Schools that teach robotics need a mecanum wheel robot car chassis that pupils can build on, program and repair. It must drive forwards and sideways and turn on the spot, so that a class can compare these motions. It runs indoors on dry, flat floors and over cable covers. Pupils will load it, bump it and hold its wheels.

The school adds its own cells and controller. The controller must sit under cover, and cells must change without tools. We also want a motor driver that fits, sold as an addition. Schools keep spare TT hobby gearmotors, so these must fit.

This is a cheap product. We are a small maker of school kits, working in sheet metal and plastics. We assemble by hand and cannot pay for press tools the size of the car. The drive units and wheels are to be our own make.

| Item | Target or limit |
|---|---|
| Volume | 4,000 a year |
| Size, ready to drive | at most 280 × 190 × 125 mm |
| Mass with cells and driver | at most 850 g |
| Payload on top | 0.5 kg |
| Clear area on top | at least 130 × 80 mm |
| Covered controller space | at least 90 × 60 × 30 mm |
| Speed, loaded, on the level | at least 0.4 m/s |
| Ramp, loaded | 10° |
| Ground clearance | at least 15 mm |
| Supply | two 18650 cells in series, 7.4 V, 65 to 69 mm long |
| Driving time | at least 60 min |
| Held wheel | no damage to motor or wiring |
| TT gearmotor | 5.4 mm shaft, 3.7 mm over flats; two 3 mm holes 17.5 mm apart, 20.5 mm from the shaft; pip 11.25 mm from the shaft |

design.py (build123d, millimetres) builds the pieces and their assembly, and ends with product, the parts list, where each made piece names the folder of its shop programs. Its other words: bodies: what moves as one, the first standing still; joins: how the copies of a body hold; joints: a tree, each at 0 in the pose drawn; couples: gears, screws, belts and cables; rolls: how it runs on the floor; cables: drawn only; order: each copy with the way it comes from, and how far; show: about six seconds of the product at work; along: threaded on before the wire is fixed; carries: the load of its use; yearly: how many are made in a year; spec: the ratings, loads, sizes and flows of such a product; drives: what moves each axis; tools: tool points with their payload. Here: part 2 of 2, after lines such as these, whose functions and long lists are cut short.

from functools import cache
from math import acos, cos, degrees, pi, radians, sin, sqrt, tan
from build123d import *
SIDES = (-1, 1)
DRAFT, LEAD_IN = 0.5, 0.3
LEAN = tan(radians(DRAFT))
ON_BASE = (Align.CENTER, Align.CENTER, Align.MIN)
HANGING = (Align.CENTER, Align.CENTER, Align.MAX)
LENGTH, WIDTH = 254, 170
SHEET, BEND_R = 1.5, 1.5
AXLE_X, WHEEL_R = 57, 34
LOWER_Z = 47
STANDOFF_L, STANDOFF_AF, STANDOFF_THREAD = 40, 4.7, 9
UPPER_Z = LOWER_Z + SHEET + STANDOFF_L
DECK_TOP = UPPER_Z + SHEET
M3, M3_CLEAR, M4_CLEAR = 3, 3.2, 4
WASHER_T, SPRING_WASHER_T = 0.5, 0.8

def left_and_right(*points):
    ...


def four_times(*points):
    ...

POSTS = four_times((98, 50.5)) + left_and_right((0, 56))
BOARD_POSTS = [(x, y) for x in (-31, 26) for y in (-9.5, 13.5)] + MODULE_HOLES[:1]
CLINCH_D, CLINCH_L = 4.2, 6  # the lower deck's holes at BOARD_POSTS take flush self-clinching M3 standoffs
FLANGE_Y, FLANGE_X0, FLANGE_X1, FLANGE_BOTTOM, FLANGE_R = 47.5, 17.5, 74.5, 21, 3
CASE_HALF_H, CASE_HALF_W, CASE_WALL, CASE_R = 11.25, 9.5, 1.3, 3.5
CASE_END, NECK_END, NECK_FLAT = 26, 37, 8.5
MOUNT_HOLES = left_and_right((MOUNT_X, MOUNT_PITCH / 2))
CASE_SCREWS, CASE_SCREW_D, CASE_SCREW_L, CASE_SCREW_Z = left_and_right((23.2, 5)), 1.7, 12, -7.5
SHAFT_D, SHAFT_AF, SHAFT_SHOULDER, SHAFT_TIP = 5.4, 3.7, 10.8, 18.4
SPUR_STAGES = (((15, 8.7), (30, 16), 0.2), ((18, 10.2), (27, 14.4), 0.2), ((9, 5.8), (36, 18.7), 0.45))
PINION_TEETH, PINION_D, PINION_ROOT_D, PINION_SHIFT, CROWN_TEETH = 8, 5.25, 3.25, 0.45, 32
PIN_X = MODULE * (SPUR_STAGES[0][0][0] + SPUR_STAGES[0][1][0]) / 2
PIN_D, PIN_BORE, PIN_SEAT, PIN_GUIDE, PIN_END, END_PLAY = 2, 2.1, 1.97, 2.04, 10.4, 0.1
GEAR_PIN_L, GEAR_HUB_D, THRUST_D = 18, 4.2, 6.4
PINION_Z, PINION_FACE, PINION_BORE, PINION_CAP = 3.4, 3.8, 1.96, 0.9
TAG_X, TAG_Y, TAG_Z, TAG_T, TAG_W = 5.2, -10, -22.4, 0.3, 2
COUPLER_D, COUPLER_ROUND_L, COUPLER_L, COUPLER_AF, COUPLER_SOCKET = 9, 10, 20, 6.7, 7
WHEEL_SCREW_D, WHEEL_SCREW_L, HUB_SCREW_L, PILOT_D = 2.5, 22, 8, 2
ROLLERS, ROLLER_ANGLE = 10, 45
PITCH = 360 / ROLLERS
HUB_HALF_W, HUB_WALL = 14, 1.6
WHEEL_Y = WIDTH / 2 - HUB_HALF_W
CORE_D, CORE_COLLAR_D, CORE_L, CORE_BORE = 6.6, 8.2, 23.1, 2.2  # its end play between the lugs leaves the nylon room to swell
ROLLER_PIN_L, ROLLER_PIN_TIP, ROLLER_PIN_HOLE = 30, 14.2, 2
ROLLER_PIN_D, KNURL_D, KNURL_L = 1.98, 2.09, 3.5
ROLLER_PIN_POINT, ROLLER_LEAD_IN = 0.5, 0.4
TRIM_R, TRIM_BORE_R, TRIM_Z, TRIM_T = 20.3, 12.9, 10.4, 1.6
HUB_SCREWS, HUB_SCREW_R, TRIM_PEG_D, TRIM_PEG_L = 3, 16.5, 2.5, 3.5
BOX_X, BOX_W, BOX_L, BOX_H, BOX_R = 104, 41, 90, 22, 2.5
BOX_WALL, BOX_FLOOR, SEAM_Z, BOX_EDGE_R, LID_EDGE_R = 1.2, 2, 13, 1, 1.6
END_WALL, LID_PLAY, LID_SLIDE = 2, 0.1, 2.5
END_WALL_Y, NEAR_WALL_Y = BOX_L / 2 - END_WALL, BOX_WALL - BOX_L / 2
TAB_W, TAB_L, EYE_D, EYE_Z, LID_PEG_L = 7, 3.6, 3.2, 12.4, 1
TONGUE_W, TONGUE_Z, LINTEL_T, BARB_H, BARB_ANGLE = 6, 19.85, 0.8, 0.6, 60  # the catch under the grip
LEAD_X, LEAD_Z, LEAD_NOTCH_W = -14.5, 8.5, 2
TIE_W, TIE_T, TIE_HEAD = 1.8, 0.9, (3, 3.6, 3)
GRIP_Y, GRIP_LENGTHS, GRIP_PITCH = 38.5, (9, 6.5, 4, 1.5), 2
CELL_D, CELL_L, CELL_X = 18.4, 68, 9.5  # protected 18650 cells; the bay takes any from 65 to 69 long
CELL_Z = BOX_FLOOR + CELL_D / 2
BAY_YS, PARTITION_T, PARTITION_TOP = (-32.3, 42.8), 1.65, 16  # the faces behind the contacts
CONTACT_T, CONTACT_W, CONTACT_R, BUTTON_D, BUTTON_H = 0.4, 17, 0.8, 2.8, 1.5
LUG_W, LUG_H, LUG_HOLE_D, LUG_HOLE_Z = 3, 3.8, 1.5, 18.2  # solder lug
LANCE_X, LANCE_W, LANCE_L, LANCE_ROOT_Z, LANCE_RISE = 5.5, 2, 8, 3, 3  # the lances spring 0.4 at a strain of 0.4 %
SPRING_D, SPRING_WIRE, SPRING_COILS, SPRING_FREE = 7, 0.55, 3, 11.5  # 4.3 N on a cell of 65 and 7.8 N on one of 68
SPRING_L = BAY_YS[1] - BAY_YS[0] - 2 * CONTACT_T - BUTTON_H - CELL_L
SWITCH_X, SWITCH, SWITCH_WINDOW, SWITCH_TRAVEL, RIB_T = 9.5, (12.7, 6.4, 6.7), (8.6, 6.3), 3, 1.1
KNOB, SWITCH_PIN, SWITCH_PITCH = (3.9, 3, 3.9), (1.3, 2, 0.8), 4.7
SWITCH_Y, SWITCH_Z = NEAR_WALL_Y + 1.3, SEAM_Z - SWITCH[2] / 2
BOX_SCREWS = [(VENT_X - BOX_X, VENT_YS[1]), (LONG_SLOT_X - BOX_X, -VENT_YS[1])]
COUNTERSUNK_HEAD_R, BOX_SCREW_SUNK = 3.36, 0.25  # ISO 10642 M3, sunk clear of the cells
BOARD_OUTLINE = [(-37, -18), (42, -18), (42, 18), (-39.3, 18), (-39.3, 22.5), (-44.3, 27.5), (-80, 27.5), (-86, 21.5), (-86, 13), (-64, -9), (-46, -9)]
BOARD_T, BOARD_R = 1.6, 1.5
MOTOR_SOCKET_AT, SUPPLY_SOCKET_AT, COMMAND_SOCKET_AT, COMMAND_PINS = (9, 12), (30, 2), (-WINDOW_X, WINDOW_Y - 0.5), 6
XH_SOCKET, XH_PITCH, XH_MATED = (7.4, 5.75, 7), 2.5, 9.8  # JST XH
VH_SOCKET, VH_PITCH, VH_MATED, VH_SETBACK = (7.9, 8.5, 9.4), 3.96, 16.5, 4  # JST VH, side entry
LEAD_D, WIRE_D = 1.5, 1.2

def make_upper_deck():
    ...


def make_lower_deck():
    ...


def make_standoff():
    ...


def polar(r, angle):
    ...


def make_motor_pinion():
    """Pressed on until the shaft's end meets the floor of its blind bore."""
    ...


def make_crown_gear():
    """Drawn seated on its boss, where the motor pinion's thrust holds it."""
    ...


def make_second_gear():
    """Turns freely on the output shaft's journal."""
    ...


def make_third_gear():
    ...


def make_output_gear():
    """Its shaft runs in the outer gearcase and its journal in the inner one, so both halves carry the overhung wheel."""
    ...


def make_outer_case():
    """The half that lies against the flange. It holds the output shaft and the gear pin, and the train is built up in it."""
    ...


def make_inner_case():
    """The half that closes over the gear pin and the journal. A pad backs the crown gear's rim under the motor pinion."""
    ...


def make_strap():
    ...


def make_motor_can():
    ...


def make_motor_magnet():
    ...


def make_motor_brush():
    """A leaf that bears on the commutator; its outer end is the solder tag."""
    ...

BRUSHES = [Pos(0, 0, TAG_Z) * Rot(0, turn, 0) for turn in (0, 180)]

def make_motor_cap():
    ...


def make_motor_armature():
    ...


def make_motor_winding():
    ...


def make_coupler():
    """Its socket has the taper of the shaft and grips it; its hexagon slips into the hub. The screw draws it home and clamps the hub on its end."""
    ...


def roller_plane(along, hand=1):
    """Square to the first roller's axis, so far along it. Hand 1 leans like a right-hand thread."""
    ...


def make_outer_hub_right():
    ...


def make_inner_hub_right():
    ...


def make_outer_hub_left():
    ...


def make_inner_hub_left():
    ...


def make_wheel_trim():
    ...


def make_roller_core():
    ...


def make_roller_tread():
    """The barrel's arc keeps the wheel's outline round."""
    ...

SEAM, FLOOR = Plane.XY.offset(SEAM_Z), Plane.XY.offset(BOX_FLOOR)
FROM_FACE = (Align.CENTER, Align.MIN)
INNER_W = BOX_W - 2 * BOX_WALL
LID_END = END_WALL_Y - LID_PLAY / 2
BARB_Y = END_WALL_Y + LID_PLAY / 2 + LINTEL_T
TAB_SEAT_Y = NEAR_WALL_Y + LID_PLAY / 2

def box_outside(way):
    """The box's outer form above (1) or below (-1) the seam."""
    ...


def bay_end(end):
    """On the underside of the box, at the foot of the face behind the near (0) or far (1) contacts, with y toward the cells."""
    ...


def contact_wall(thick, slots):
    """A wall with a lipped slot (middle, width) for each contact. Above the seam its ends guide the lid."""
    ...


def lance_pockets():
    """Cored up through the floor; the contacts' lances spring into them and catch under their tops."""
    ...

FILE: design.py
def make_battery_box():
    depth, back = SEAM_Z - BOX_FLOOR, SWITCH_Y + SWITCH[1] + LID_PLAY
    pad_y, partition_y, pocket = NEAR_WALL_Y - 0.4, BAY_YS[0] - PARTITION_T / 2, SWITCH[0] / 2 + LID_PLAY + RIB_T / 2
    pad, cradle = SWITCH_Y - LID_PLAY - pad_y, [SWITCH_X + s * SWITCH_PITCH / 2 for s in SIDES]
    with BuildPart() as end_wall:
        add(box_outside(1))
        split(bisect_by=Plane((0, END_WALL_Y, SEAM_Z), z_dir=(0, 1, -LEAN)))
        # The lid's tongue passes this window, and its barb rises behind the lintel.
        for y, top in ((END_WALL_Y - 1, TONGUE_Z + LID_PLAY / 2), (BARB_Y, TONGUE_Z + BARB_H + LID_PLAY)):
            bottom = TONGUE_Z - BOX_WALL - BARB_H - 2 * LID_PLAY
            with Locations((0, y, bottom)):
                Box(TONGUE_W + 2 * LID_PLAY, 2 * END_WALL, top - bottom, align=(*FROM_FACE, Align.MIN), mode=Mode.SUBTRACT)
    with BuildPart() as box:
        add(box_outside(-1))
        with BuildSketch(SEAM):
            with Locations((0, NEAR_WALL_Y)):
                RectangleRounded(INNER_W, END_WALL_Y - NEAR_WALL_Y, BOX_R - BOX_WALL, align=FROM_FACE)
        extrude(amount=-depth, taper=DRAFT, mode=Mode.SUBTRACT)
        add(end_wall.part)
        add(bay_end(0) * contact_wall(PARTITION_T, [(s * CELL_X, CONTACT_W) for s in SIDES]))
        add(bay_end(1) * contact_wall(END_WALL / 2, [(0, 2 * CELL_X + CONTACT_W)]))
        # The switch lies on two ribs, between two more, against the pads on either side of its window.
        for size, at in (
            ((TAB_W + 2 * BOX_WALL, pad), [(0, pad_y)]),
            ((2 * RIB_T, pad), [(SWITCH_X + pocket - RIB_T / 2, pad_y)]),
            ((RIB_T, SWITCH[1]), [(SWITCH_X + s * pocket, SWITCH_Y - 0.8) for s in SIDES]),
            ((RIB_T, partition_y - back), [(x, back) for x in cradle]),
        ):
            with BuildSketch(SEAM):
                with Locations(*at):
                    Rectangle(*size, align=FROM_FACE)
            extrude(amount=-depth, taper=-DRAFT)
        with BuildSketch(FLOOR):
            with Locations(*((x, pad_y) for x in cradle)):
                Rectangle(RIB_T, back + 1 - pad_y, align=FROM_FACE)
        extrude(amount=depth - SWITCH[2], taper=DRAFT)
        # Switch window and lead notch, open to the seam
        for x, width, down in ((SWITCH_X, *SWITCH_WINDOW), (LEAD_X, LEAD_NOTCH_W, SEAM_Z - LEAD_Z)):
            with BuildSketch(SEAM):
                with Locations((x, NEAR_WALL_Y - BOX_WALL / 2)):
                    Rectangle(width, 2 * BOX_WALL)
            extrude(amount=-down, taper=DRAFT, mode=Mode.SUBTRACT)
        # The lid's tab slides into a recess, and its eye over a peg.
        with Locations((0, TAB_SEAT_Y, SEAM_Z)):
            Box(TAB_W + 2 * LID_PLAY, 2 * BOX_WALL, TAB_L + LID_PLAY, align=(Align.CENTER, Align.MAX, Align.MAX), mode=Mode.SUBTRACT)
            Box(TAB_W, SWITCH_Y - LID_PLAY - TAB_SEAT_Y, EYE_D / 2, align=(*FROM_FACE, Align.MIN))
        with BuildSketch(Plane.XZ.offset(-TAB_SEAT_Y)):
            with Locations((0, EYE_Z)):
                Circle((EYE_D - LID_PLAY) / 2)
        extrude(amount=LID_PEG_L)
        chamfer(box.edges(Select.LAST).filter_by(GeomType.CIRCLE).sort_by(Axis.Y)[0], LEAD_IN)
        add(lance_pockets(), mode=Mode.SUBTRACT)
        with Locations(*((x, y, BOX_FLOOR) for x, y in BOX_SCREWS)):
            CounterSinkHole(M3_CLEAR / 2 + 0.25, COUNTERSUNK_HEAD_R + BOX_SCREW_SUNK, counter_sink_angle=90)
    return box.part


def make_battery_lid():
    """A thumb on the grip bends the top down by 0.55 with 2.5 N and frees the barb; without it the lid holds about 10 N lengthwise."""
    under, root, tip = BOX_H - BOX_WALL, LID_END - BOX_WALL, BOX_L / 2 - LID_PLAY
    crest = BARB_Y + BARB_H / tan(radians(BARB_ANGLE))
    with BuildPart() as lid:
        add(box_outside(1))
        with BuildSketch(SEAM):
            with Locations((0, NEAR_WALL_Y)):
                RectangleRounded(INNER_W, BOX_L + BOX_R, BOX_R - BOX_WALL, align=FROM_FACE)
        extrude(amount=under - SEAM_Z, taper=DRAFT, mode=Mode.SUBTRACT)
        split(bisect_by=Plane.XZ.offset(-LID_END))
        with BuildSketch(Plane.YZ):
            Polygon(
                (root, under), (root, TONGUE_Z - BOX_WALL), (tip, TONGUE_Z - BOX_WALL), (tip, TONGUE_Z),
                (crest, TONGUE_Z + BARB_H), (BARB_Y, TONGUE_Z), (LID_END, TONGUE_Z), (LID_END, under), align=None,
            )
        extrude(amount=TONGUE_W / 2, both=True)
        with Locations((0, NEAR_WALL_Y, SEAM_Z)):
            Box(TAB_W, BOX_WALL, TAB_L, align=(Align.CENTER, Align.MAX, Align.MAX))
        with Locations(Plane((0, -BOX_L / 2, EYE_Z), z_dir=(0, -1, 0))):
            CounterSinkHole(EYE_D / 2, EYE_D / 2 + LEAD_IN, depth=2 * BOX_WALL, counter_sink_angle=90)
        # A rib holds the switch down.
        with BuildSketch(SEAM):
            with Locations((SWITCH_X, NEAR_WALL_Y - BOX_WALL / 2)):
                Rectangle(RIB_T, SWITCH[1], align=FROM_FACE)
        extrude(amount=under - SEAM_Z, taper=-DRAFT)
        with BuildSketch(Plane.XY.offset(BOX_H)):
            for k, length in enumerate(GRIP_LENGTHS):
                with Locations((0, GRIP_Y - k * GRIP_PITCH)):
                    SlotOverall(length, 1)
        extrude(amount=-0.35, mode=Mode.SUBTRACT)
    return lid.part


def contact_outline(cells):
    """The corners of the plate for cells at these x, with y up from their axes; a single contact has a solder lug."""
    half, bottom, top = max(cells) + CONTACT_W / 2, BOX_FLOOR - CELL_Z, PARTITION_TOP - CELL_Z
    right = [(half, bottom), (half, top)] + [(LUG_W / 2, top), (LUG_W / 2, top + LUG_H)] * (len(cells) == 1)
    return right + [(-x, y) for x, y in right[::-1]]


def contact_hole(cells):
    """The hole in the solder lug, or in the middle of the link; the die's pilot enters it."""
    return 0, LUG_HOLE_Z - CELL_Z if len(cells) == 1 else 0


def contact_plate(cells):
    """Each cell has a raised button, which meets its plus end or centres its spring, between two lances."""
    with BuildPart() as plate:
        with BuildSketch() as blank:
            Polygon(*contact_outline(cells), align=None)
            fillet(blank.vertices(), CONTACT_R)
            with Locations(contact_hole(cells)):
                Circle(LUG_HOLE_D / 2, mode=Mode.SUBTRACT)
        extrude(amount=CONTACT_T)
        for z, mode in ((CONTACT_T, Mode.ADD), (0, Mode.SUBTRACT)):
            with Locations(*((x, 0, z) for x in cells)):
                Cone(BUTTON_D / 2 + BUTTON_H, BUTTON_D / 2, BUTTON_H, align=ON_BASE, mode=mode)
        with Locations(*((x + s * LANCE_X, LANCE_ROOT_Z - CELL_Z, CONTACT_T) for x in cells for s in SIDES)):
            Box(LANCE_W + 0.04, LANCE_L + 0.02, CONTACT_T, align=(*FROM_FACE, Align.MAX), mode=Mode.SUBTRACT)
            with Locations(Rot(-LANCE_RISE, 0, 0)):
                Box(LANCE_W, LANCE_L, CONTACT_T, align=(*FROM_FACE, Align.MAX))
    return plate.part


CONTACT_CELLS, LINK_CELLS = [0], [-CELL_X, CELL_X]


def make_cell_contact():
    return contact_plate(CONTACT_CELLS)


def make_series_link():
    return contact_plate(LINK_CELLS)


def make_cell_spring():  # the room that its coils take when fitted
    return tube(SPRING_D, SPRING_D - 2 * SPRING_WIRE, SPRING_L)


def make_cell():
    with BuildPart() as cell:
        Cylinder(CELL_D / 2, CELL_L - 1.2, align=ON_BASE)
        chamfer(cell.edges().filter_by(GeomType.CIRCLE), 0.4)
        Cylinder(3.3, CELL_L, align=ON_BASE)
    return cell.part


def make_lead_tie():
    """Drawn tight round both leads, it stops against the wall when they are pulled."""
    length, width = LEAD_NOTCH_W + LEAD_D + 0.04, LEAD_D + 0.04
    with BuildPart() as tie:
        with BuildSketch(Plane.XZ):
            SlotOverall(length + 2 * TIE_T, width + 2 * TIE_T, rotation=90)
            SlotOverall(length, width, rotation=90, mode=Mode.SUBTRACT)
        extrude(amount=TIE_W / 2, both=True)
        with Locations((0, 0, -length / 2 - TIE_T / 2)):
            Box(*TIE_HEAD, align=HANGING)
    return tie.part


def make_switch_body():
    with BuildPart() as switch:
        Box(*SWITCH, align=(*FROM_FACE, Align.CENTER))
        for y, depth, height in ((0, 2, KNOB[2] + 0.1), (1, 1.1, KNOB[2] + 1.5)):
            with Locations((0, y, 0)):
                Box(KNOB[0] + SWITCH_TRAVEL + 0.1, depth, height, align=(*FROM_FACE, Align.CENTER), mode=Mode.SUBTRACT)
        with Locations((0, SWITCH[1], 0)):
            with GridLocations(SWITCH_PITCH, 0, 3, 1):
                Box(*SWITCH_PIN, align=(*FROM_FACE, Align.CENTER))
    return switch.part


def make_switch_knob():
    with BuildPart() as knob:
        with Locations((0, -KNOB[1], 0)):
            Box(KNOB[0], KNOB[1] + 1.2, KNOB[2], align=(*FROM_FACE, Align.CENTER))
        with Locations((0, 1.05, 0)):
            Box(KNOB[0], 1.05, KNOB[2] + 1.4, align=(*FROM_FACE, Align.CENTER))
    return knob.part


# ---------------------------------------------------------------- Board, plugs and standard parts


def board_plan():
    """The board's outline, seen from the parts' side."""
    with BuildSketch() as plan:
        Polygon(*((x, -y) for x, y in BOARD_OUTLINE[::-1]), align=None)
        fillet(plan.vertices(), BOARD_R)
    return plan.sketch


def make_driver_board():
    with BuildPart() as board:
        with BuildSketch():
            add(board_plan())
            with Locations(*((x, -y) for x, y in BOARD_POSTS)):
                Circle(M3_CLEAR / 2, mode=Mode.SUBTRACT)
            for at, grid, hole in (
                (four_times(MOTOR_SOCKET_AT), (XH_PITCH, 0, 2, 1), 1),
                ([COMMAND_SOCKET_AT], (XH_PITCH, 0, COMMAND_PINS, 1), 0.95),
                ([SUPPLY_SOCKET_AT], (0, VH_PITCH, 1, 2), 1.7),
            ):
                with Locations(*((x, -y) for x, y in at)):
                    with GridLocations(*grid):
                        Circle(hole / 2, mode=Mode.SUBTRACT)
        extrude(amount=BOARD_T)
    return board.part


SIDE_ENTRY = Location(Plane((VH_SETBACK, 0, VH_SOCKET[1] / 2), x_dir=(0, 1, 0), z_dir=(1, 0, 0)))


def make_socket(two_pin_size, pitch, tail=3.4, pins=2):
    """A keyed shroud on its solder tails; the contacts inside are left out"""
    size = (two_pin_size[0] + (pins - 2) * pitch, *two_pin_size[1:])
    with BuildPart() as socket:
        Box(*size, align=ON_BASE)
        with GridLocations(pitch, 0, pins, 1):
            Box(pitch / 4, pitch / 4, tail, align=HANGING)
        with Locations((0, 0, 2)):
            Box(size[0] - 1.4, size[1] - 1.4, size[2], align=ON_BASE, mode=Mode.SUBTRACT)
            with Locations((0, size[1] / 2, 1)):
                Box(2.1, 2, size[2], align=ON_BASE, mode=Mode.SUBTRACT)
    return socket.part


def make_supply_socket():
    pin, lying = VH_PITCH / 4, SIDE_ENTRY * make_socket(VH_SOCKET, VH_PITCH, VH_SETBACK)
    with BuildPart() as socket:
        add(lying)
        with Locations(*left_and_right((0, VH_PITCH / 2))):
            with Locations((0, 0, (VH_SOCKET[1] + pin) / 2)):
                Box(pin, pin, (VH_SOCKET[1] + pin) / 2 + 3.4, align=HANGING)
    return socket.part


def make_plug(size, mated):
    with BuildPart() as plug:
        with Locations((0, 0, 2)):
            Box(size[0] - 1.37, size[1] - 1.37, mated - 2, align=ON_BASE)
            chamfer(plug.edges().group_by(Axis.Z)[0], 0.4)
            with Locations((0, size[1] / 2 - 0.7, 1.5)):
                Box(2, 1.2, mated - 3.5, align=ON_BASE)
        with Locations((0, 0, mated)):
            Box(size[0], size[1] - 1.4, 1, align=HANGING)
    return plug.part


def tube(outside, bore, length):
    with BuildPart() as ring:
        Cylinder(outside / 2, length, align=ON_BASE)
        Cylinder(bore / 2, length, align=ON_BASE, mode=Mode.SUBTRACT)
    return ring.part


def make_pan_screw(d, length, head_d, head_h, point):
    with BuildPart() as screw:
        Cylinder(head_d / 2, head_h, align=ON_BASE)
        fillet(screw.edges().group_by(Axis.Z)[-1], head_h * 0.55)
        with BuildSketch(Plane.XZ):
            Polygon((0, 0), (0, -length), (max(d / 2 - point, 0.1 * d), -length), (d / 2, point - length), (d / 2, 0), align=None)
        revolve(axis=Axis.Z)
        with BuildSketch(Plane.XY.offset(head_h)):
            Rectangle(d, d / 4)
            Rectangle(d / 4, d)
        extrude(amount=-head_h * 0.6, mode=Mode.SUBTRACT)
    return screw.part


def make_m3_screw(length):
    return make_pan_screw(M3, length, 5.6, 2.4, 0.35)


def make_tapping_screw(d, length):
    return make_pan_screw(d, length, 1.9 * d, 0.83 * d, 0.8 * d)


def make_countersunk_screw(length):
    with BuildPart() as screw:
        Cone(M3 / 2, COUNTERSUNK_HEAD_R, COUNTERSUNK_HEAD_R - M3 / 2, align=HANGING)
        Cylinder(M3 / 2, length, align=HANGING)
        with BuildSketch():
            RegularPolygon(1, 6, major_radius=False)
        extrude(amount=-1.1, mode=Mode.SUBTRACT)
    return screw.part


def make_nut():
    with BuildPart() as nut:
        with BuildSketch():
            RegularPolygon(2.75, 6, major_radius=False)
            Circle(M3 / 2, mode=Mode.SUBTRACT)
        extrude(amount=2.4)
    return nut.part


def make_pin(length):
    with BuildPart() as pin:
        Cylinder(PIN_D / 2, length, align=ON_BASE)
        chamfer(pin.edges().filter_by(GeomType.CIRCLE), 0.2)
    return pin.part


def make_roller_pin():
    """The knurl bites into the inner lug and the plain end slips into the outer one; the knurl is drawn at its crests"""
    with BuildPart() as pin:
        Cylinder(ROLLER_PIN_D / 2, ROLLER_PIN_L, align=ON_BASE)
        Cylinder(KNURL_D / 2, KNURL_L, align=ON_BASE)
        chamfer(pin.edges().group_by(Axis.Z)[0], 0.2)
        chamfer(pin.edges().group_by(Axis.Z)[-1], ROLLER_PIN_POINT)
    return pin.part


# ---------------------------------------------------------------- Places

# Name, end of the car, side, hand of the wheel, and how far the wheel stands turned about its outward axle.
# With these hands the top rollers form a diamond, and the car spins on a lever of 14 mm; swapping left and right wheels gives 128 mm.
CORNERS = [("front left", -1, -1, -1, 0), ("front right", -1, 1, 1, 0), ("rear right", 1, 1, -1, 5), ("rear left", 1, -1, 1, 5)]
STAGE_RATIOS = [wheel[0] / pinion[0] for pinion, wheel, _ in SPUR_STAGES[::-1]] + [CROWN_TEETH / PINION_TEETH]
FLIP = Rot(180, 0, 0)


class Drive:
    """Where the parts of one corner stand."""

    def __init__(self, name, end, side, hand, turned):
        self.name, self.end, self.side, self.hand = name, end, side, hand
        self.case = Location(Plane((end * AXLE_X, side * (FLANGE_Y - CASE_HALF_W), WHEEL_R), x_dir=(-end, 0, 0), z_dir=(0, side, 0)))
        self.motor = self.case * Location(Plane((CASE_END, 0, 0), x_dir=(0, -1, 0), z_dir=(-1, 0, 0)))
        third = -turned * STAGE_RATIOS[0]
        second = -third * STAGE_RATIOS[1]
        crown = -second * STAGE_RATIOS[2]
        self.output = self.case * Rot(0, 0, turned)
        self.third = self.case * Pos(PIN_X, 0) * Rot(0, 0, third)
        self.second = self.case * Rot(0, 0, second)
        self.crown = self.case * Pos(PIN_X, 0) * Rot(0, 0, crown)
        self.rotor = self.motor * Rot(0, 0, -90 - crown * STAGE_RATIOS[3])
        self.wheel = self.output * Pos(0, 0, WHEEL_Y - FLANGE_Y + CASE_HALF_W)
        self.rollers = [self.wheel * Rot(0, 0, k * PITCH) * Location(roller_plane(0, hand)) for k in range(ROLLERS)]
        self.socket = Pos(end * MOTOR_SOCKET_AT[0], side * MOTOR_SOCKET_AT[1], BOARD_FACE) * FLIP


BOARD_BACK = LOWER_Z + SHEET - CLINCH_L
BOARD_FACE = BOARD_BACK - BOARD_T
DRIVES = [Drive(*corner) for corner in CORNERS]
BOX = Pos(BOX_X, 0, DECK_TOP)
SUPPLY_SOCKET = Pos(*SUPPLY_SOCKET_AT, BOARD_FACE) * FLIP
CELL_ENDS = BAY_YS[0] + CONTACT_T, BAY_YS[1] - CONTACT_T
TOWARD_LEFT, TOWARD_RIGHT = Rot(90, 0, 0), Rot(-90, 0, 0)
NEAR_CONTACT, FAR_CONTACT = (Pos(0, y, CELL_Z) * Rot(0, 0, turn) * Rot(90 - DRAFT, 0, 0) for y, turn in zip(BAY_YS, (180, 0)))

if __name__ == "__main__":
    standoff, nut = make_standoff(), make_nut()
    m3x6, m3x8, m3x30 = (make_m3_screw(length) for length in (6, 8, 30))
    washer, spring_washer, spacer = tube(7, M3_CLEAR, WASHER_T), tube(5.7, 3.1, SPRING_WASHER_T), tube(CLINCH_D, M3, CLINCH_L)
    inner_case, outer_case, strap, coupler = make_inner_case(), make_outer_case(), make_strap(), make_coupler()
    pinion, crown, second, third, output = make_motor_pinion(), make_crown_gear(), make_second_gear(), make_third_gear(), make_output_gear()
    gear_pin, roller_pin = make_pin(GEAR_PIN_L), make_roller_pin()
    can, magnet, cap, brush = make_motor_can(), make_motor_magnet(), make_motor_cap(), make_motor_brush()
    armature, winding = make_motor_armature(), make_motor_winding()
    case_screw = make_tapping_screw(CASE_SCREW_D, CASE_SCREW_L)
    hub_screw, wheel_screw = make_tapping_screw(WHEEL_SCREW_D, HUB_SCREW_L), make_tapping_screw(WHEEL_SCREW_D, WHEEL_SCREW_L)
    outer_left, outer_right, inner_left, inner_right = make_outer_hub_left(), make_outer_hub_right(), make_inner_hub_left(), make_inner_hub_right()
    trim, core, tread = make_wheel_trim(), make_roller_core(), make_roller_tread()
    contact, spring, cell, box_screw = make_cell_contact(), make_cell_spring(), make_cell(), make_countersunk_screw(8)
    motor_socket, motor_plug = make_socket(XH_SOCKET, XH_PITCH), make_plug(XH_SOCKET, XH_MATED)

    assembly = Compound(children=[
        Pos(0, 0, LOWER_Z) * make_lower_deck(),  # Lower deck-1
        Pos(0, 0, UPPER_Z) * make_upper_deck(),  # Upper deck-1
        *[Pos(x, y, UPPER_Z - STANDOFF_L / 2) * standoff for x, y in POSTS],  # Standoff
        *[Pos(x, y, LOWER_Z) * FLIP * m3x6 for x, y in POSTS],  # Bottom screw
        *[Pos(x, y, DECK_TOP) * washer for x, y in POSTS],  # Washer
        *[Pos(x, y, DECK_TOP + WASHER_T) * spring_washer for x, y in POSTS],  # Spring washer
        *[Pos(x, y, DECK_TOP + WASHER_T + SPRING_WASHER_T) * m3x8 for x, y in POSTS],  # Top screw
        *[d.case * inner_case for d in DRIVES],  # Inner gearcase
        *[d.case * outer_case for d in DRIVES],  # Outer gearcase
        *[d.case * Pos(x, y, CASE_SCREW_Z) * FLIP * case_screw for d in DRIVES for x, y in CASE_SCREWS],  # Gearcase screw
        *[d.case * Pos(PIN_X, 0, PIN_END - GEAR_PIN_L) * gear_pin for d in DRIVES],  # Gear pin
        *[d.crown * crown for d in DRIVES],  # Crown gear
        *[d.second * second for d in DRIVES],  # Second gear
        *[d.third * third for d in DRIVES],  # Third gear
        *[d.output * output for d in DRIVES],  # Output gear
        *[d.rotor * Pos(0, 0, PINION_Z) * pinion for d in DRIVES],  # Motor pinion
        *[d.motor * can for d in DRIVES],  # Motor can
        *[d.motor * Rot(0, 0, turn) * magnet for d in DRIVES for turn in (0, 180)],  # Motor magnet
        *[d.motor * cap for d in DRIVES],  # Motor end cap
        *[d.motor * place * brush for d in DRIVES for place in BRUSHES],  # Motor brush
        *[d.rotor * armature for d in DRIVES],  # Motor armature
        *[d.rotor * winding for d in DRIVES],  # Motor winding
        *[d.motor * strap for d in DRIVES],  # Motor strap
        *[d.case * Pos(x, y, CASE_HALF_W + SHEET) * m3x30 for d in DRIVES for x, y in MOUNT_HOLES],  # Motor screw
        *[d.case * Pos(x, y, -CASE_HALF_W) * FLIP * nut for d in DRIVES for x, y in MOUNT_HOLES],  # Motor nut
        *[d.output * Pos(0, 0, SHAFT_TIP - COUPLER_SOCKET) * coupler for d in DRIVES],  # Coupler
        *[d.wheel * outer_left for d in DRIVES if d.hand < 0],  # Left outer hub
        *[d.wheel * outer_right for d in DRIVES if d.hand > 0],  # Right outer hub
        *[d.wheel * FLIP * inner_left for d in DRIVES if d.hand < 0],  # Left inner hub
        *[d.wheel * FLIP * inner_right for d in DRIVES if d.hand > 0],  # Right inner hub
        *[d.wheel * FLIP * Pos(*polar(HUB_SCREW_R - 1, k * 360 / HUB_SCREWS), HUB_WALL) * hub_screw for d in DRIVES for k in range(HUB_SCREWS)],  # Hub screw
        *[d.wheel * Pos(0, 0, TRIM_Z) * trim for d in DRIVES],  # Wheel trim
        *[d.wheel * wheel_screw for d in DRIVES],  # Wheel screw
        *[place * core for d in DRIVES for place in d.rollers],  # Roller core
        *[place * tread for d in DRIVES for place in d.rollers],  # Roller tread
        *[place * Pos(0, 0, ROLLER_PIN_TIP - ROLLER_PIN_L) * roller_pin for d in DRIVES for place in d.rollers],  # Roller pin
        BOX * make_battery_box(),  # Battery box-1
        BOX * make_battery_lid(),  # Battery lid-1
        *[BOX * Pos(x, y, BOX_FLOOR - BOX_SCREW_SUNK) * box_screw for x, y in BOX_SCREWS],  # Box screw
        *[BOX * Pos(x, y, -SHEET) * FLIP * nut for x, y in BOX_SCREWS],  # Box nut
        *[BOX * Pos(s * CELL_X, 0) * NEAR_CONTACT * contact for s in SIDES],  # Cell contact
        BOX * FAR_CONTACT * make_series_link(),  # Series link-1
        BOX * Pos(CELL_X, CELL_ENDS[1], CELL_Z) * TOWARD_LEFT * spring,  # Cell spring-1
        BOX * Pos(-CELL_X, CELL_ENDS[0], CELL_Z) * TOWARD_RIGHT * spring,  # Cell spring-2
        BOX * Pos(CELL_X, CELL_ENDS[1] - SPRING_L, CELL_Z) * TOWARD_LEFT * cell,  # Cell-1
        BOX * Pos(-CELL_X, CELL_ENDS[0] + SPRING_L, CELL_Z) * TOWARD_RIGHT * cell,  # Cell-2
        BOX * Pos(LEAD_X, NEAR_WALL_Y + TIE_HEAD[1] / 2 + 0.08, LEAD_Z + LEAD_NOTCH_W) * make_lead_tie(),  # Lead tie-1
        BOX * Pos(SWITCH_X, SWITCH_Y, SWITCH_Z) * make_switch_body(),  # Switch-1
        BOX * Pos(SWITCH_X - SWITCH_TRAVEL / 2, SWITCH_Y, SWITCH_Z) * make_switch_knob(),  # Switch knob-1
        Pos(0, 0, BOARD_BACK) * FLIP * make_driver_board(),  # Driver board-1
        *[Pos(x, y, LOWER_Z + SHEET) * FLIP * spacer for x, y in BOARD_POSTS],  # Board spacer
        *[Pos(x, y, BOARD_FACE) * FLIP * m3x6 for x, y in BOARD_POSTS],  # Board screw
        Pos(*COMMAND_SOCKET_AT, BOARD_BACK) * make_socket(XH_SOCKET, XH_PITCH, pins=COMMAND_PINS),  # Command socket-1
        *[d.socket * motor_socket for d in DRIVES],  # Motor socket
        *[d.socket * motor_plug for d in DRIVES],  # Motor plug
        SUPPLY_SOCKET * make_supply_socket(),  # Supply socket-1
        SUPPLY_SOCKET * SIDE_ENTRY * make_plug(VH_SOCKET, VH_MATED),  # Supply plug-1
    ])


# ---------------------------------------------------------------- Product

MOTOR = "brushed DC motor, 130 frame, 3 to 6 V, 9600 rpm, 1.2 A stalled"
SLIDE_SWITCH = "slide switch SS12D10, SPDT, 3 A, with detent"
LOCK_WASHER = "DIN 127 spring lock washer M3"
YELLOW, WHITE, BLACK, GUNMETAL = "#f5d020 plastic", "#f2f0e8 plastic", "#17181b plastic", "#565a63 plastic"
PLATED = "zinc steel"


def made(name, material, finish, **more):
    return {name: {"folder": name.lower().replace(" ", "_"), "material": material, "finish": finish, **more}}


def bought(name, what, **more):
    return {name: {"bought": what, **more}}


def copies(name, count, group=0):
    return [f"{name}-{group * count + k + 1}" for k in range(count)]


def spot(place, x=0, y=0, z=0):
    return [round(v, 3) for v in (place * Pos(x, y, z)).position]


def way(place, x=0, y=0, z=1):
    return [round(v, 5) for v in (place * Pos(x, y, z)).position - place.position]


def put(what, source=None, travel=20):
    step = {"put": [what] if isinstance(what, str) else what}
    return {**step, "from": list(source), "travel": travel} if source else step


UP, DOWN, AXLE = [0, 0, 1], [0, 0, -1], [0, 1, 0]
STANDOFF_THREADS = [
    {"male": False, "d": M3, "pitch": 0.5, "from": [0, 0, s * STANDOFF_L / 2], "to": [0, 0, s * (STANDOFF_L / 2 - STANDOFF_THREAD)]} for s in SIDES
]

pieces = {
    **made("Lower deck", "aluminium 5052-H32", "aluminium"),
    **made("Upper deck", "aluminium 5052-H32", "aluminium"),
    **made("Inner gearcase", "ABS", YELLOW),
    **made("Outer gearcase", "ABS", YELLOW),
    **made("Motor pinion", "acetal (POM)", WHITE),
    **made("Crown gear", "acetal (POM)", WHITE),
    **made("Second gear", "acetal (POM)", WHITE),
    **made("Third gear", "acetal (POM)", WHITE),
    **made("Output gear", "acetal (POM)", WHITE),
    **made("Motor strap", "PP", "#e4e2d4 plastic", flexible=True),
    **made("Coupler", "ABS", BLACK),
    **made("Left outer hub", "ABS", GUNMETAL),
    **made("Right outer hub", "ABS", GUNMETAL),
    **made("Left inner hub", "ABS", GUNMETAL),
    **made("Right inner hub", "ABS", GUNMETAL),
    **made("Wheel trim", "ABS", "#a9abb5 plastic"),
    **made("Roller core", "PA6", "white plastic"),
    **made("Roller tread", "TPU", "black rubber"),
    **made("Battery box", "ABS", "#1e222b plastic"),
    **made("Battery lid", "ABS", "#1e222b plastic"),
    **made("Cell contact", "brass C260", "nickel"),
    **made("Series link", "brass C260", "nickel"),
    **made("Cell spring", "spring steel", "nickel"),
    **made("Driver board", "FR4", "green"),
    **bought("Motor can", MOTOR, material="steel DC01", finish=PLATED, grams=5.7),
    **bought("Motor magnet", MOTOR, material="ferrite", finish="dark grey", grams=2.6),
    **bought("Motor end cap", MOTOR, material="PA6", finish=BLACK, grams=0.9),
    **bought("Motor brush", MOTOR, material="phosphor bronze", finish="brass", grams=0.06),
    **bought("Motor armature", MOTOR, material="electrical steel M400-50A", finish="steel", grams=5),
    **bought("Motor winding", MOTOR, material="copper", finish="copper", grams=1.6),
    **bought("Cell", "protected Li-ion cell 18650, 3.7 V 2.6 Ah, with protection circuit and thermistor", finish="#2f6fb5 plastic", grams=46),
    **bought("Switch", SLIDE_SWITCH, finish=BLACK, grams=1.3),
    **bought("Switch knob", SLIDE_SWITCH, finish=BLACK, grams=0.15),
    **bought("Motor socket", "JST XH 2-pin keyed socket B2B-XH-A, 3 A", material="PA6", finish=WHITE, grams=0.3),
    **bought("Motor plug", "JST XH 2-pin keyed plug XHP-2 with crimp terminals, 3 A", material="PA6", finish=WHITE, grams=0.2),
    **bought("Supply socket", "JST VH 2-pin keyed side-entry socket B2PS-VH, 10 A", material="PA6", finish=WHITE, grams=0.7),
    **bought("Supply plug", "JST VH 2-pin keyed plug VHR-2N with crimp terminals, 10 A", material="PA6", finish=WHITE, grams=0.7),
    **bought("Command socket", "JST XH 6-pin keyed socket B6B-XH-A, 3 A", material="PA6", finish=WHITE, grams=0.7),
    **bought("Lead tie", f"nylon cable tie {TIE_W} x 71", material="PA6", finish=BLACK, grams=0.05, flexible=True),
    **bought("Standoff", f"brass hexagon standoff M3 x {STANDOFF_L}, tapped at both ends", material="brass C360", finish="brass", grams=5.3, threads=STANDOFF_THREADS),
    **bought("Board spacer", f"STANDOFF M3x{CLINCH_L}"),
    **bought("Spring washer", LOCK_WASHER, material="spring steel", finish=PLATED, grams=0.11),
    **bought("Washer", "ISO7089 M3"),
    **bought("Top screw", "ISO7045 M3x8"),
    **bought("Bottom screw", "ISO7045 M3x6"),
    **bought("Board screw", "ISO7045 M3x6"),
    **bought("Motor screw", "ISO7045 M3x30"),
    **bought("Box screw", "ISO10642 M3x8", material="PA6", finish=WHITE),  # nylon, as its head lies under a cell
    **bought("Motor nut", "ISO4032 M3"),
    **bought("Box nut", "ISO4032 M3"),
    **bought("Gearcase screw", f"TAPPING {CASE_SCREW_D}x{CASE_SCREW_L}"),
    **bought("Hub screw", f"TAPPING {WHEEL_SCREW_D}x{HUB_SCREW_L}"),
    **bought("Wheel screw", f"TAPPING {WHEEL_SCREW_D}x{WHEEL_SCREW_L}", finish="brass"),
    **bought("Gear pin", f"ISO2338 {PIN_D}x{GEAR_PIN_L}"),
    **bought("Roller pin", f"knurled steel axle pin {PIN_D} x {ROLLER_PIN_L}, straight knurl at one end", material="steel DC01", finish=PLATED, grams=0.73),
}

bodies = {"chassis": ["Lower deck-1"], "switch": ["Switch knob-1"]}
joints = [{
    "name": "power switch", "type": "slide", "on": "chassis", "moves": "switch", "at": spot(BOX, SWITCH_X, SWITCH_Y, SWITCH_Z),
    "axis": [1, 0, 0], "range": [0, SWITCH_TRAVEL], "holds_by": ["Switch knob-1", "Switch-1"],
}]
joins = [
    ["Battery lid-1", "Battery box-1", "snap"],  # tongue and peg hold it down, and the tongue's barb holds it lengthwise
    *([plate, "Battery box-1", "snap"] for plate in ("Cell contact-1", "Cell contact-2", "Series link-1")),  # by their lances
    ["Cell spring-1", "Series link-1", "solder"],
    ["Cell spring-2", "Cell contact-1", "solder"],
    *([spacer_name, "Lower deck-1", "press"] for spacer_name in copies("Board spacer", len(BOARD_POSTS))),
    ["Command socket-1", "Driver board-1", "solder"],
    ["Supply socket-1", "Driver board-1", "solder"],
    ["Supply plug-1", "Supply socket-1", "press"],  # held by its contacts and a latch
]
couples, drives, tyres, cables, gearmotor_steps, wheel_steps = [], [], [], [], [], []


def cable(d, colour, *points):
    cables.append({"d": d, "finish": f"{colour} plastic", "through": [["chassis", list(at), list(heading)] for at, heading in points]})

for i, d in enumerate(DRIVES):
    n, outward, inward = i + 1, [0, d.side, 0], [0, -d.side, 0]
    wheel, hand = f"{d.name} wheel", "Right" if d.hand > 0 else "Left"
    outer_hub, inner_hub = (f"{hand} {half} hub-{i // 2 + 1}" for half in ("outer", "inner"))
    pins, cores, treads = (copies(f"Roller {part}", ROLLERS, i) for part in ("pin", "core", "tread"))
    bodies[wheel] = [f"Output gear-{n}", f"Coupler-{n}", outer_hub, inner_hub, f"Wheel trim-{n}", f"Wheel screw-{n}", *copies("Hub screw", HUB_SCREWS, i), *pins]
    joints.append({"name": wheel, "type": "hinge", "on": "chassis", "moves": wheel, "at": spot(d.wheel), "axis": AXLE})
    drives.append({"joint": wheel, "by": [f"Motor can-{n}", f"Motor armature-{n}"], "rated": 0.03, "peak": 0.08, "speed": 1200, "brake": False})
    tyres.append([wheel, *treads])

    # From the wheel back to the motor, each stage follows the one before. The second gear's turns count from the shaft that it rides on.
    leader, mate = wheel, f"Output gear-{n}"
    on_shaft = 1 - 1 / (STAGE_RATIOS[0] * STAGE_RATIOS[1])
    for part, members, carrier, place, axis, ratio in (
        ("third gear", [f"Third gear-{n}"], "chassis", d.third, AXLE, -STAGE_RATIOS[0]),
        ("second gear", [f"Second gear-{n}"], wheel, d.second, AXLE, -STAGE_RATIOS[1] * on_shaft),
        ("crown gear", [f"Crown gear-{n}"], "chassis", d.crown, AXLE, -STAGE_RATIOS[2] / on_shaft),
        ("rotor", [f"Motor pinion-{n}", f"Motor armature-{n}", f"Motor winding-{n}"], "chassis", d.rotor, [-d.end, 0, 0], d.side * STAGE_RATIOS[3]),
    ):
        name = f"{d.name} {part}"
        bodies[name] = members
        joints.append({"name": name, "type": "hinge", "on": carrier, "moves": name, "at": spot(place), "axis": axis})
        couples.append({"follows": name, "drive": leader, "ratio": ratio, "between": [members[0], mate]})
        leader, mate = name, members[0]

    roller_steps = []
    for k, place in enumerate(d.rollers):
        name = f"{d.name} roller {k + 1}"
        bodies[name] = [cores[k], treads[k]]
        joints.append({"name": name, "type": "hinge", "on": wheel, "moves": name, "at": spot(place), "axis": way(place)})
        joins += [[treads[k], cores[k], "overmould"], [pins[k], inner_hub, "press"]]
        # The tread is moulded over its core, not pushed on
        wheel_steps.append({"group": name, "steps": [put(cores[k]), put(treads[k], way(place), CORE_L)]})
        roller_steps += [put(f"@{name}", way(place, 1, 0, 0), 15), put(pins[k], way(place, z=-1), ROLLER_PIN_L + 2)]

    joins += [
        [f"Gear pin-{n}", f"Outer gearcase-{n}", "press"],  # and shut in between two blind holes
        [f"Motor pinion-{n}", f"Motor armature-{n}", "press"],  # it holds about 40 N mm, against 3 at the current limit
        [f"Coupler-{n}", f"Output gear-{n}", "press"],
        [f"Motor strap-{n}", f"Inner gearcase-{n}", "snap"],
        [f"Motor strap-{n}", f"Outer gearcase-{n}", "snap"],
        [f"Wheel trim-{n}", outer_hub, "glue"],
        [f"Motor socket-{n}", "Driver board-1", "solder"],
        [f"Motor plug-{n}", f"Motor socket-{n}", "press"],  # held by its contacts and a friction lock
    ]
    motor_parts = [f"Motor {part}-{n}" for part in ("can", "end cap", "armature", "winding")] + copies("Motor magnet", 2, i) + copies("Motor brush", 2, i)
    gearmotor_steps += [
        {"group": f"{d.name} motor", "steps": [put(motor_parts), put(f"Motor pinion-{n}", way(d.motor), 10)]},
        {"group": f"{d.name} gearmotor", "steps": [
            put(f"Outer gearcase-{n}"),
            put(f"Gear pin-{n}", inward),
            put(f"Output gear-{n}", inward, 25),
            put(f"Third gear-{n}", inward),
            put(f"Second gear-{n}", inward),
            put(f"@{d.name} motor", inward, 25),
            put(f"Crown gear-{n}", inward),
            put(f"Inner gearcase-{n}", inward, 25),
            put(copies("Gearcase screw", 2, i), inward),
            put(f"Motor strap-{n}", way(d.motor, z=-1), 30),
        ]},
        {"put": [f"@{d.name} gearmotor"], "path": [[0, -d.side * 12, 0], [0, 0, -40]]},
        put(copies("Motor screw", 2, i), outward, 35),
        put(copies("Motor nut", 2, i), inward, 12),
    ]
    wheel_steps += [
        {"group": wheel, "steps": [
            put(outer_hub), put(inner_hub, inward), put(copies("Hub screw", HUB_SCREWS, i), inward, 25), *roller_steps, put(f"Wheel trim-{n}", outward),
        ]},
        put(f"Coupler-{n}", outward),
        put(f"@{wheel}", outward, 30),
        put(f"Wheel screw-{n}", outward, 40),
    ]

#   which cuts all drives, the red and black leads (0.35 mm2) and plug J1 to the board's 3 A resettable fuse
#   and its P-channel MOSFET, which blocks when the cells lie the wrong way round.
# Logic: 3.3 V, 20 mA, from the board's regulator to the ATtiny1616.
# Commands: the kit has no controller. The owner's plugs from above into the keyed socket J6, which stands in the lower deck's
#   front right window and gives it the switched and fused 7.4 V (1 A), ground and a serial line; two more pins serve to program.
#   J3 front right, J4 rear right and J5 rear left to the brush tags. The ATtiny reads each bridge's shunt and the drivers' fault line,
#   and cuts a motor that stands at its limit for 2 s (9 K in the winding). There are no brakes or encoders.
for d in DRIVES:
    x, y, z = spot(d.socket, z=XH_MATED)
    bend, inward_x = 4.2, -d.end
    for colour, pin, level in (("red", -1, -1), ("black", 1, 1)):
        tag_x, tag_y, _ = spot(d.motor, 0, TAG_Y, TAG_Z)
        at_x, tag_z, sideways = x + pin * XH_PITCH / 2, WHEEL_R + level * TAG_X, (0, d.side, 0)
        rise = [((at_x, y + d.side * 2 * bend, z), UP), ((at_x, y + d.side * 2 * bend, tag_z - bend), UP), ((at_x, y + d.side * 3 * bend, tag_z), sideways)]
        cable(WIRE_D, colour, ((at_x, y, z), DOWN), ((at_x, y + d.side * bend, z - bend), sideways), *(rise if level > 0 else []), ((tag_x, tag_y, tag_z), sideways))

lane_y, lug_y = SWITCH_Y + SWITCH[1] + SWITCH_PIN[1] / 2, BAY_YS[0]
exit_x, exit_y = BOX_X + LEAD_X, -BOX_L / 2
plug_x, plug_y, plug_z = spot(SUPPLY_SOCKET * SIDE_ENTRY, z=VH_MATED)


def way_down(offset):
    """From under the near rear window of the upper deck, through the far one of the lower deck, to the supply plug."""
    x, pin_y = plug_x + 5 + offset, plug_y + (1 - offset) * VH_PITCH / 2
    return [
        ((x - 4, -8, UPPER_Z - 4), (0.2, 1, 0)), ((x, 13, UPPER_Z - 4), (0, 1, 0)), ((x, 23, UPPER_Z - 14), DOWN), ((x, 23, LOWER_Z), DOWN),
        ((x, 13, plug_z), (0, -1, 0)), ((x, pin_y + x - plug_x, plug_z), (0, -1, 0)), ((plug_x, pin_y, plug_z), (-1, 0, 0)),
    ]


cable(WIRE_D, "red",
      (spot(BOX, CELL_X, lug_y, LUG_HOLE_Z), (0, -0.9, -0.4)),
      (spot(BOX, SWITCH_X, lane_y, SEAM_Z + 0.8), DOWN),
      (spot(BOX, SWITCH_X, lane_y, SWITCH_Z + SWITCH_PIN[2] / 2), DOWN))
cable(LEAD_D, "red",
      (spot(BOX, SWITCH_X - SWITCH_PITCH - SWITCH_PIN[0] / 2, lane_y, SWITCH_Z), (-1, 0, 0)),
      (spot(BOX, LEAD_X + 5.5, lane_y, LEAD_Z + 1), (-1, 0, 0)),
      (spot(BOX, LEAD_X, lane_y - 5.5, LEAD_Z + 1), (0, -1, 0)),
      ((exit_x - 0.2, exit_y - 1, DECK_TOP + LEAD_Z + 1), (-0.15, -1, 0)),
      ((80, -55, DECK_TOP + 7), (-0.8, -0.6, -0.15)), ((62, -61, DECK_TOP + 3.5), (-1, 0.2, -0.12)),
      ((51, -45, DECK_TOP + 2), (-0.2, 1, 0)), ((49, -30, DECK_TOP + 1.6), (0, 1, -0.1)), ((49, -23, UPPER_Z), (0.05, 0.8, -0.6)), *way_down(0))
cable(LEAD_D, "black",
      (spot(BOX, -CELL_X, lug_y, LUG_HOLE_Z), (-0.6, -0.65, -0.45)),
      (spot(BOX, LEAD_X + 1.2, lane_y - 1.4, LEAD_Z + 5.2), (-0.4, -0.6, -0.7)),
      (spot(BOX, LEAD_X, lane_y - 6.2, LEAD_Z + 3), (0, -1, 0)),
      ((exit_x - 0.2, exit_y - 1, DECK_TOP + LEAD_Z + 3), (-0.15, -1, -0.1)),
      ((81, -53, DECK_TOP + 7.5), (-0.9, -0.25, -0.4)), ((62, -49, DECK_TOP + 2.2), (-0.85, 0.5, -0.1)),
      ((51.5, -31, DECK_TOP + 1.6), (-0.15, 1, -0.05)), ((51, -23, UPPER_Z), (0.05, 0.8, -0.6)), *way_down(2))

order = [
    put("Lower deck-1"),
    put(copies("Board spacer", len(BOARD_POSTS)), UP),
    *gearmotor_steps,
    {"group": "board", "steps": [put("Driver board-1"), put([*copies("Motor socket", 4), "Supply socket-1"], DOWN), put("Command socket-1", UP)]},
    put("@board", DOWN, 35),
    put(copies("Board screw", len(BOARD_POSTS)), DOWN, 25),
    put(copies("Motor plug", 4), DOWN),
    put(copies("Standoff", 6), UP),
    put(copies("Bottom screw", 6), DOWN),
    {"group": "link", "steps": [put("Series link-1"), put("Cell spring-1", [0, -1, 0])]},
    {"group": "minus contact", "steps": [put("Cell contact-1"), put("Cell spring-2", [0, 1, 0])]},
    {"group": "top", "steps": [
        put("Upper deck-1"),
        put("Battery box-1", UP),
        put(copies("Box screw", 2), UP, 30),
        put(copies("Box nut", 2), DOWN),
        put("@link", UP),
        put("@minus contact", UP),
        put("Cell contact-2", UP),
        put(["Switch-1", "Switch knob-1"], UP),
        put("Lead tie-1", UP),
        put("Cell-1", UP, 25),
        put("Cell-2", UP, 25),
        {"put": ["Battery lid-1"], "path": [[0, -LID_SLIDE, 0], [0, 0, 20]]},
    ]},
    put("@top", UP, 30),
    put(copies("Washer", 6), UP),
    put(copies("Spring washer", 6), UP),
    put(copies("Top screw", 6), UP),
    put("Supply plug-1", [1, 0, 0], 10),
    *wheel_steps,
]


def wheels_at(*turns):
    return {f"{d.name} wheel": turn for d, turn in zip(DRIVES, turns)}


product = {
    "name": "Four-wheel mecanum robot chassis",
    "yearly": 4000,
    "pieces": pieces,
    "bodies": bodies,
    "joins": joins,
    "joints": joints,
    "couples": couples,
    "drives": drives,
    "tools": [{"on": "Upper deck-1", "at": [0, 0, DECK_TOP], "payload_kg": 0.5}],
    "rolls": {"along": [-1, 0, 0], "wheels": tyres},
    "cables": cables,
    "order": order,
    "show": [
        {"move": {"power switch": SWITCH_TRAVEL}, "seconds": 0.3},
        {"move": {"power switch": 0}, "seconds": 0.3},
        {"move": {"roll": 220}, "seconds": 1.6},
        {"move": {"roll": 0}, "seconds": 1.6},
        {"move": wheels_at(180, -180, 180, -180), "seconds": 1.2},
        {"move": wheels_at(0, 0, 0, 0), "seconds": 1.2},
    ],
    "carries": [{"on": ["Upper deck-1"], "newtons": 5}],
    "spec": {"size": [LENGTH, WIDTH, None], "grams": 695, "volts": 7.4},
}
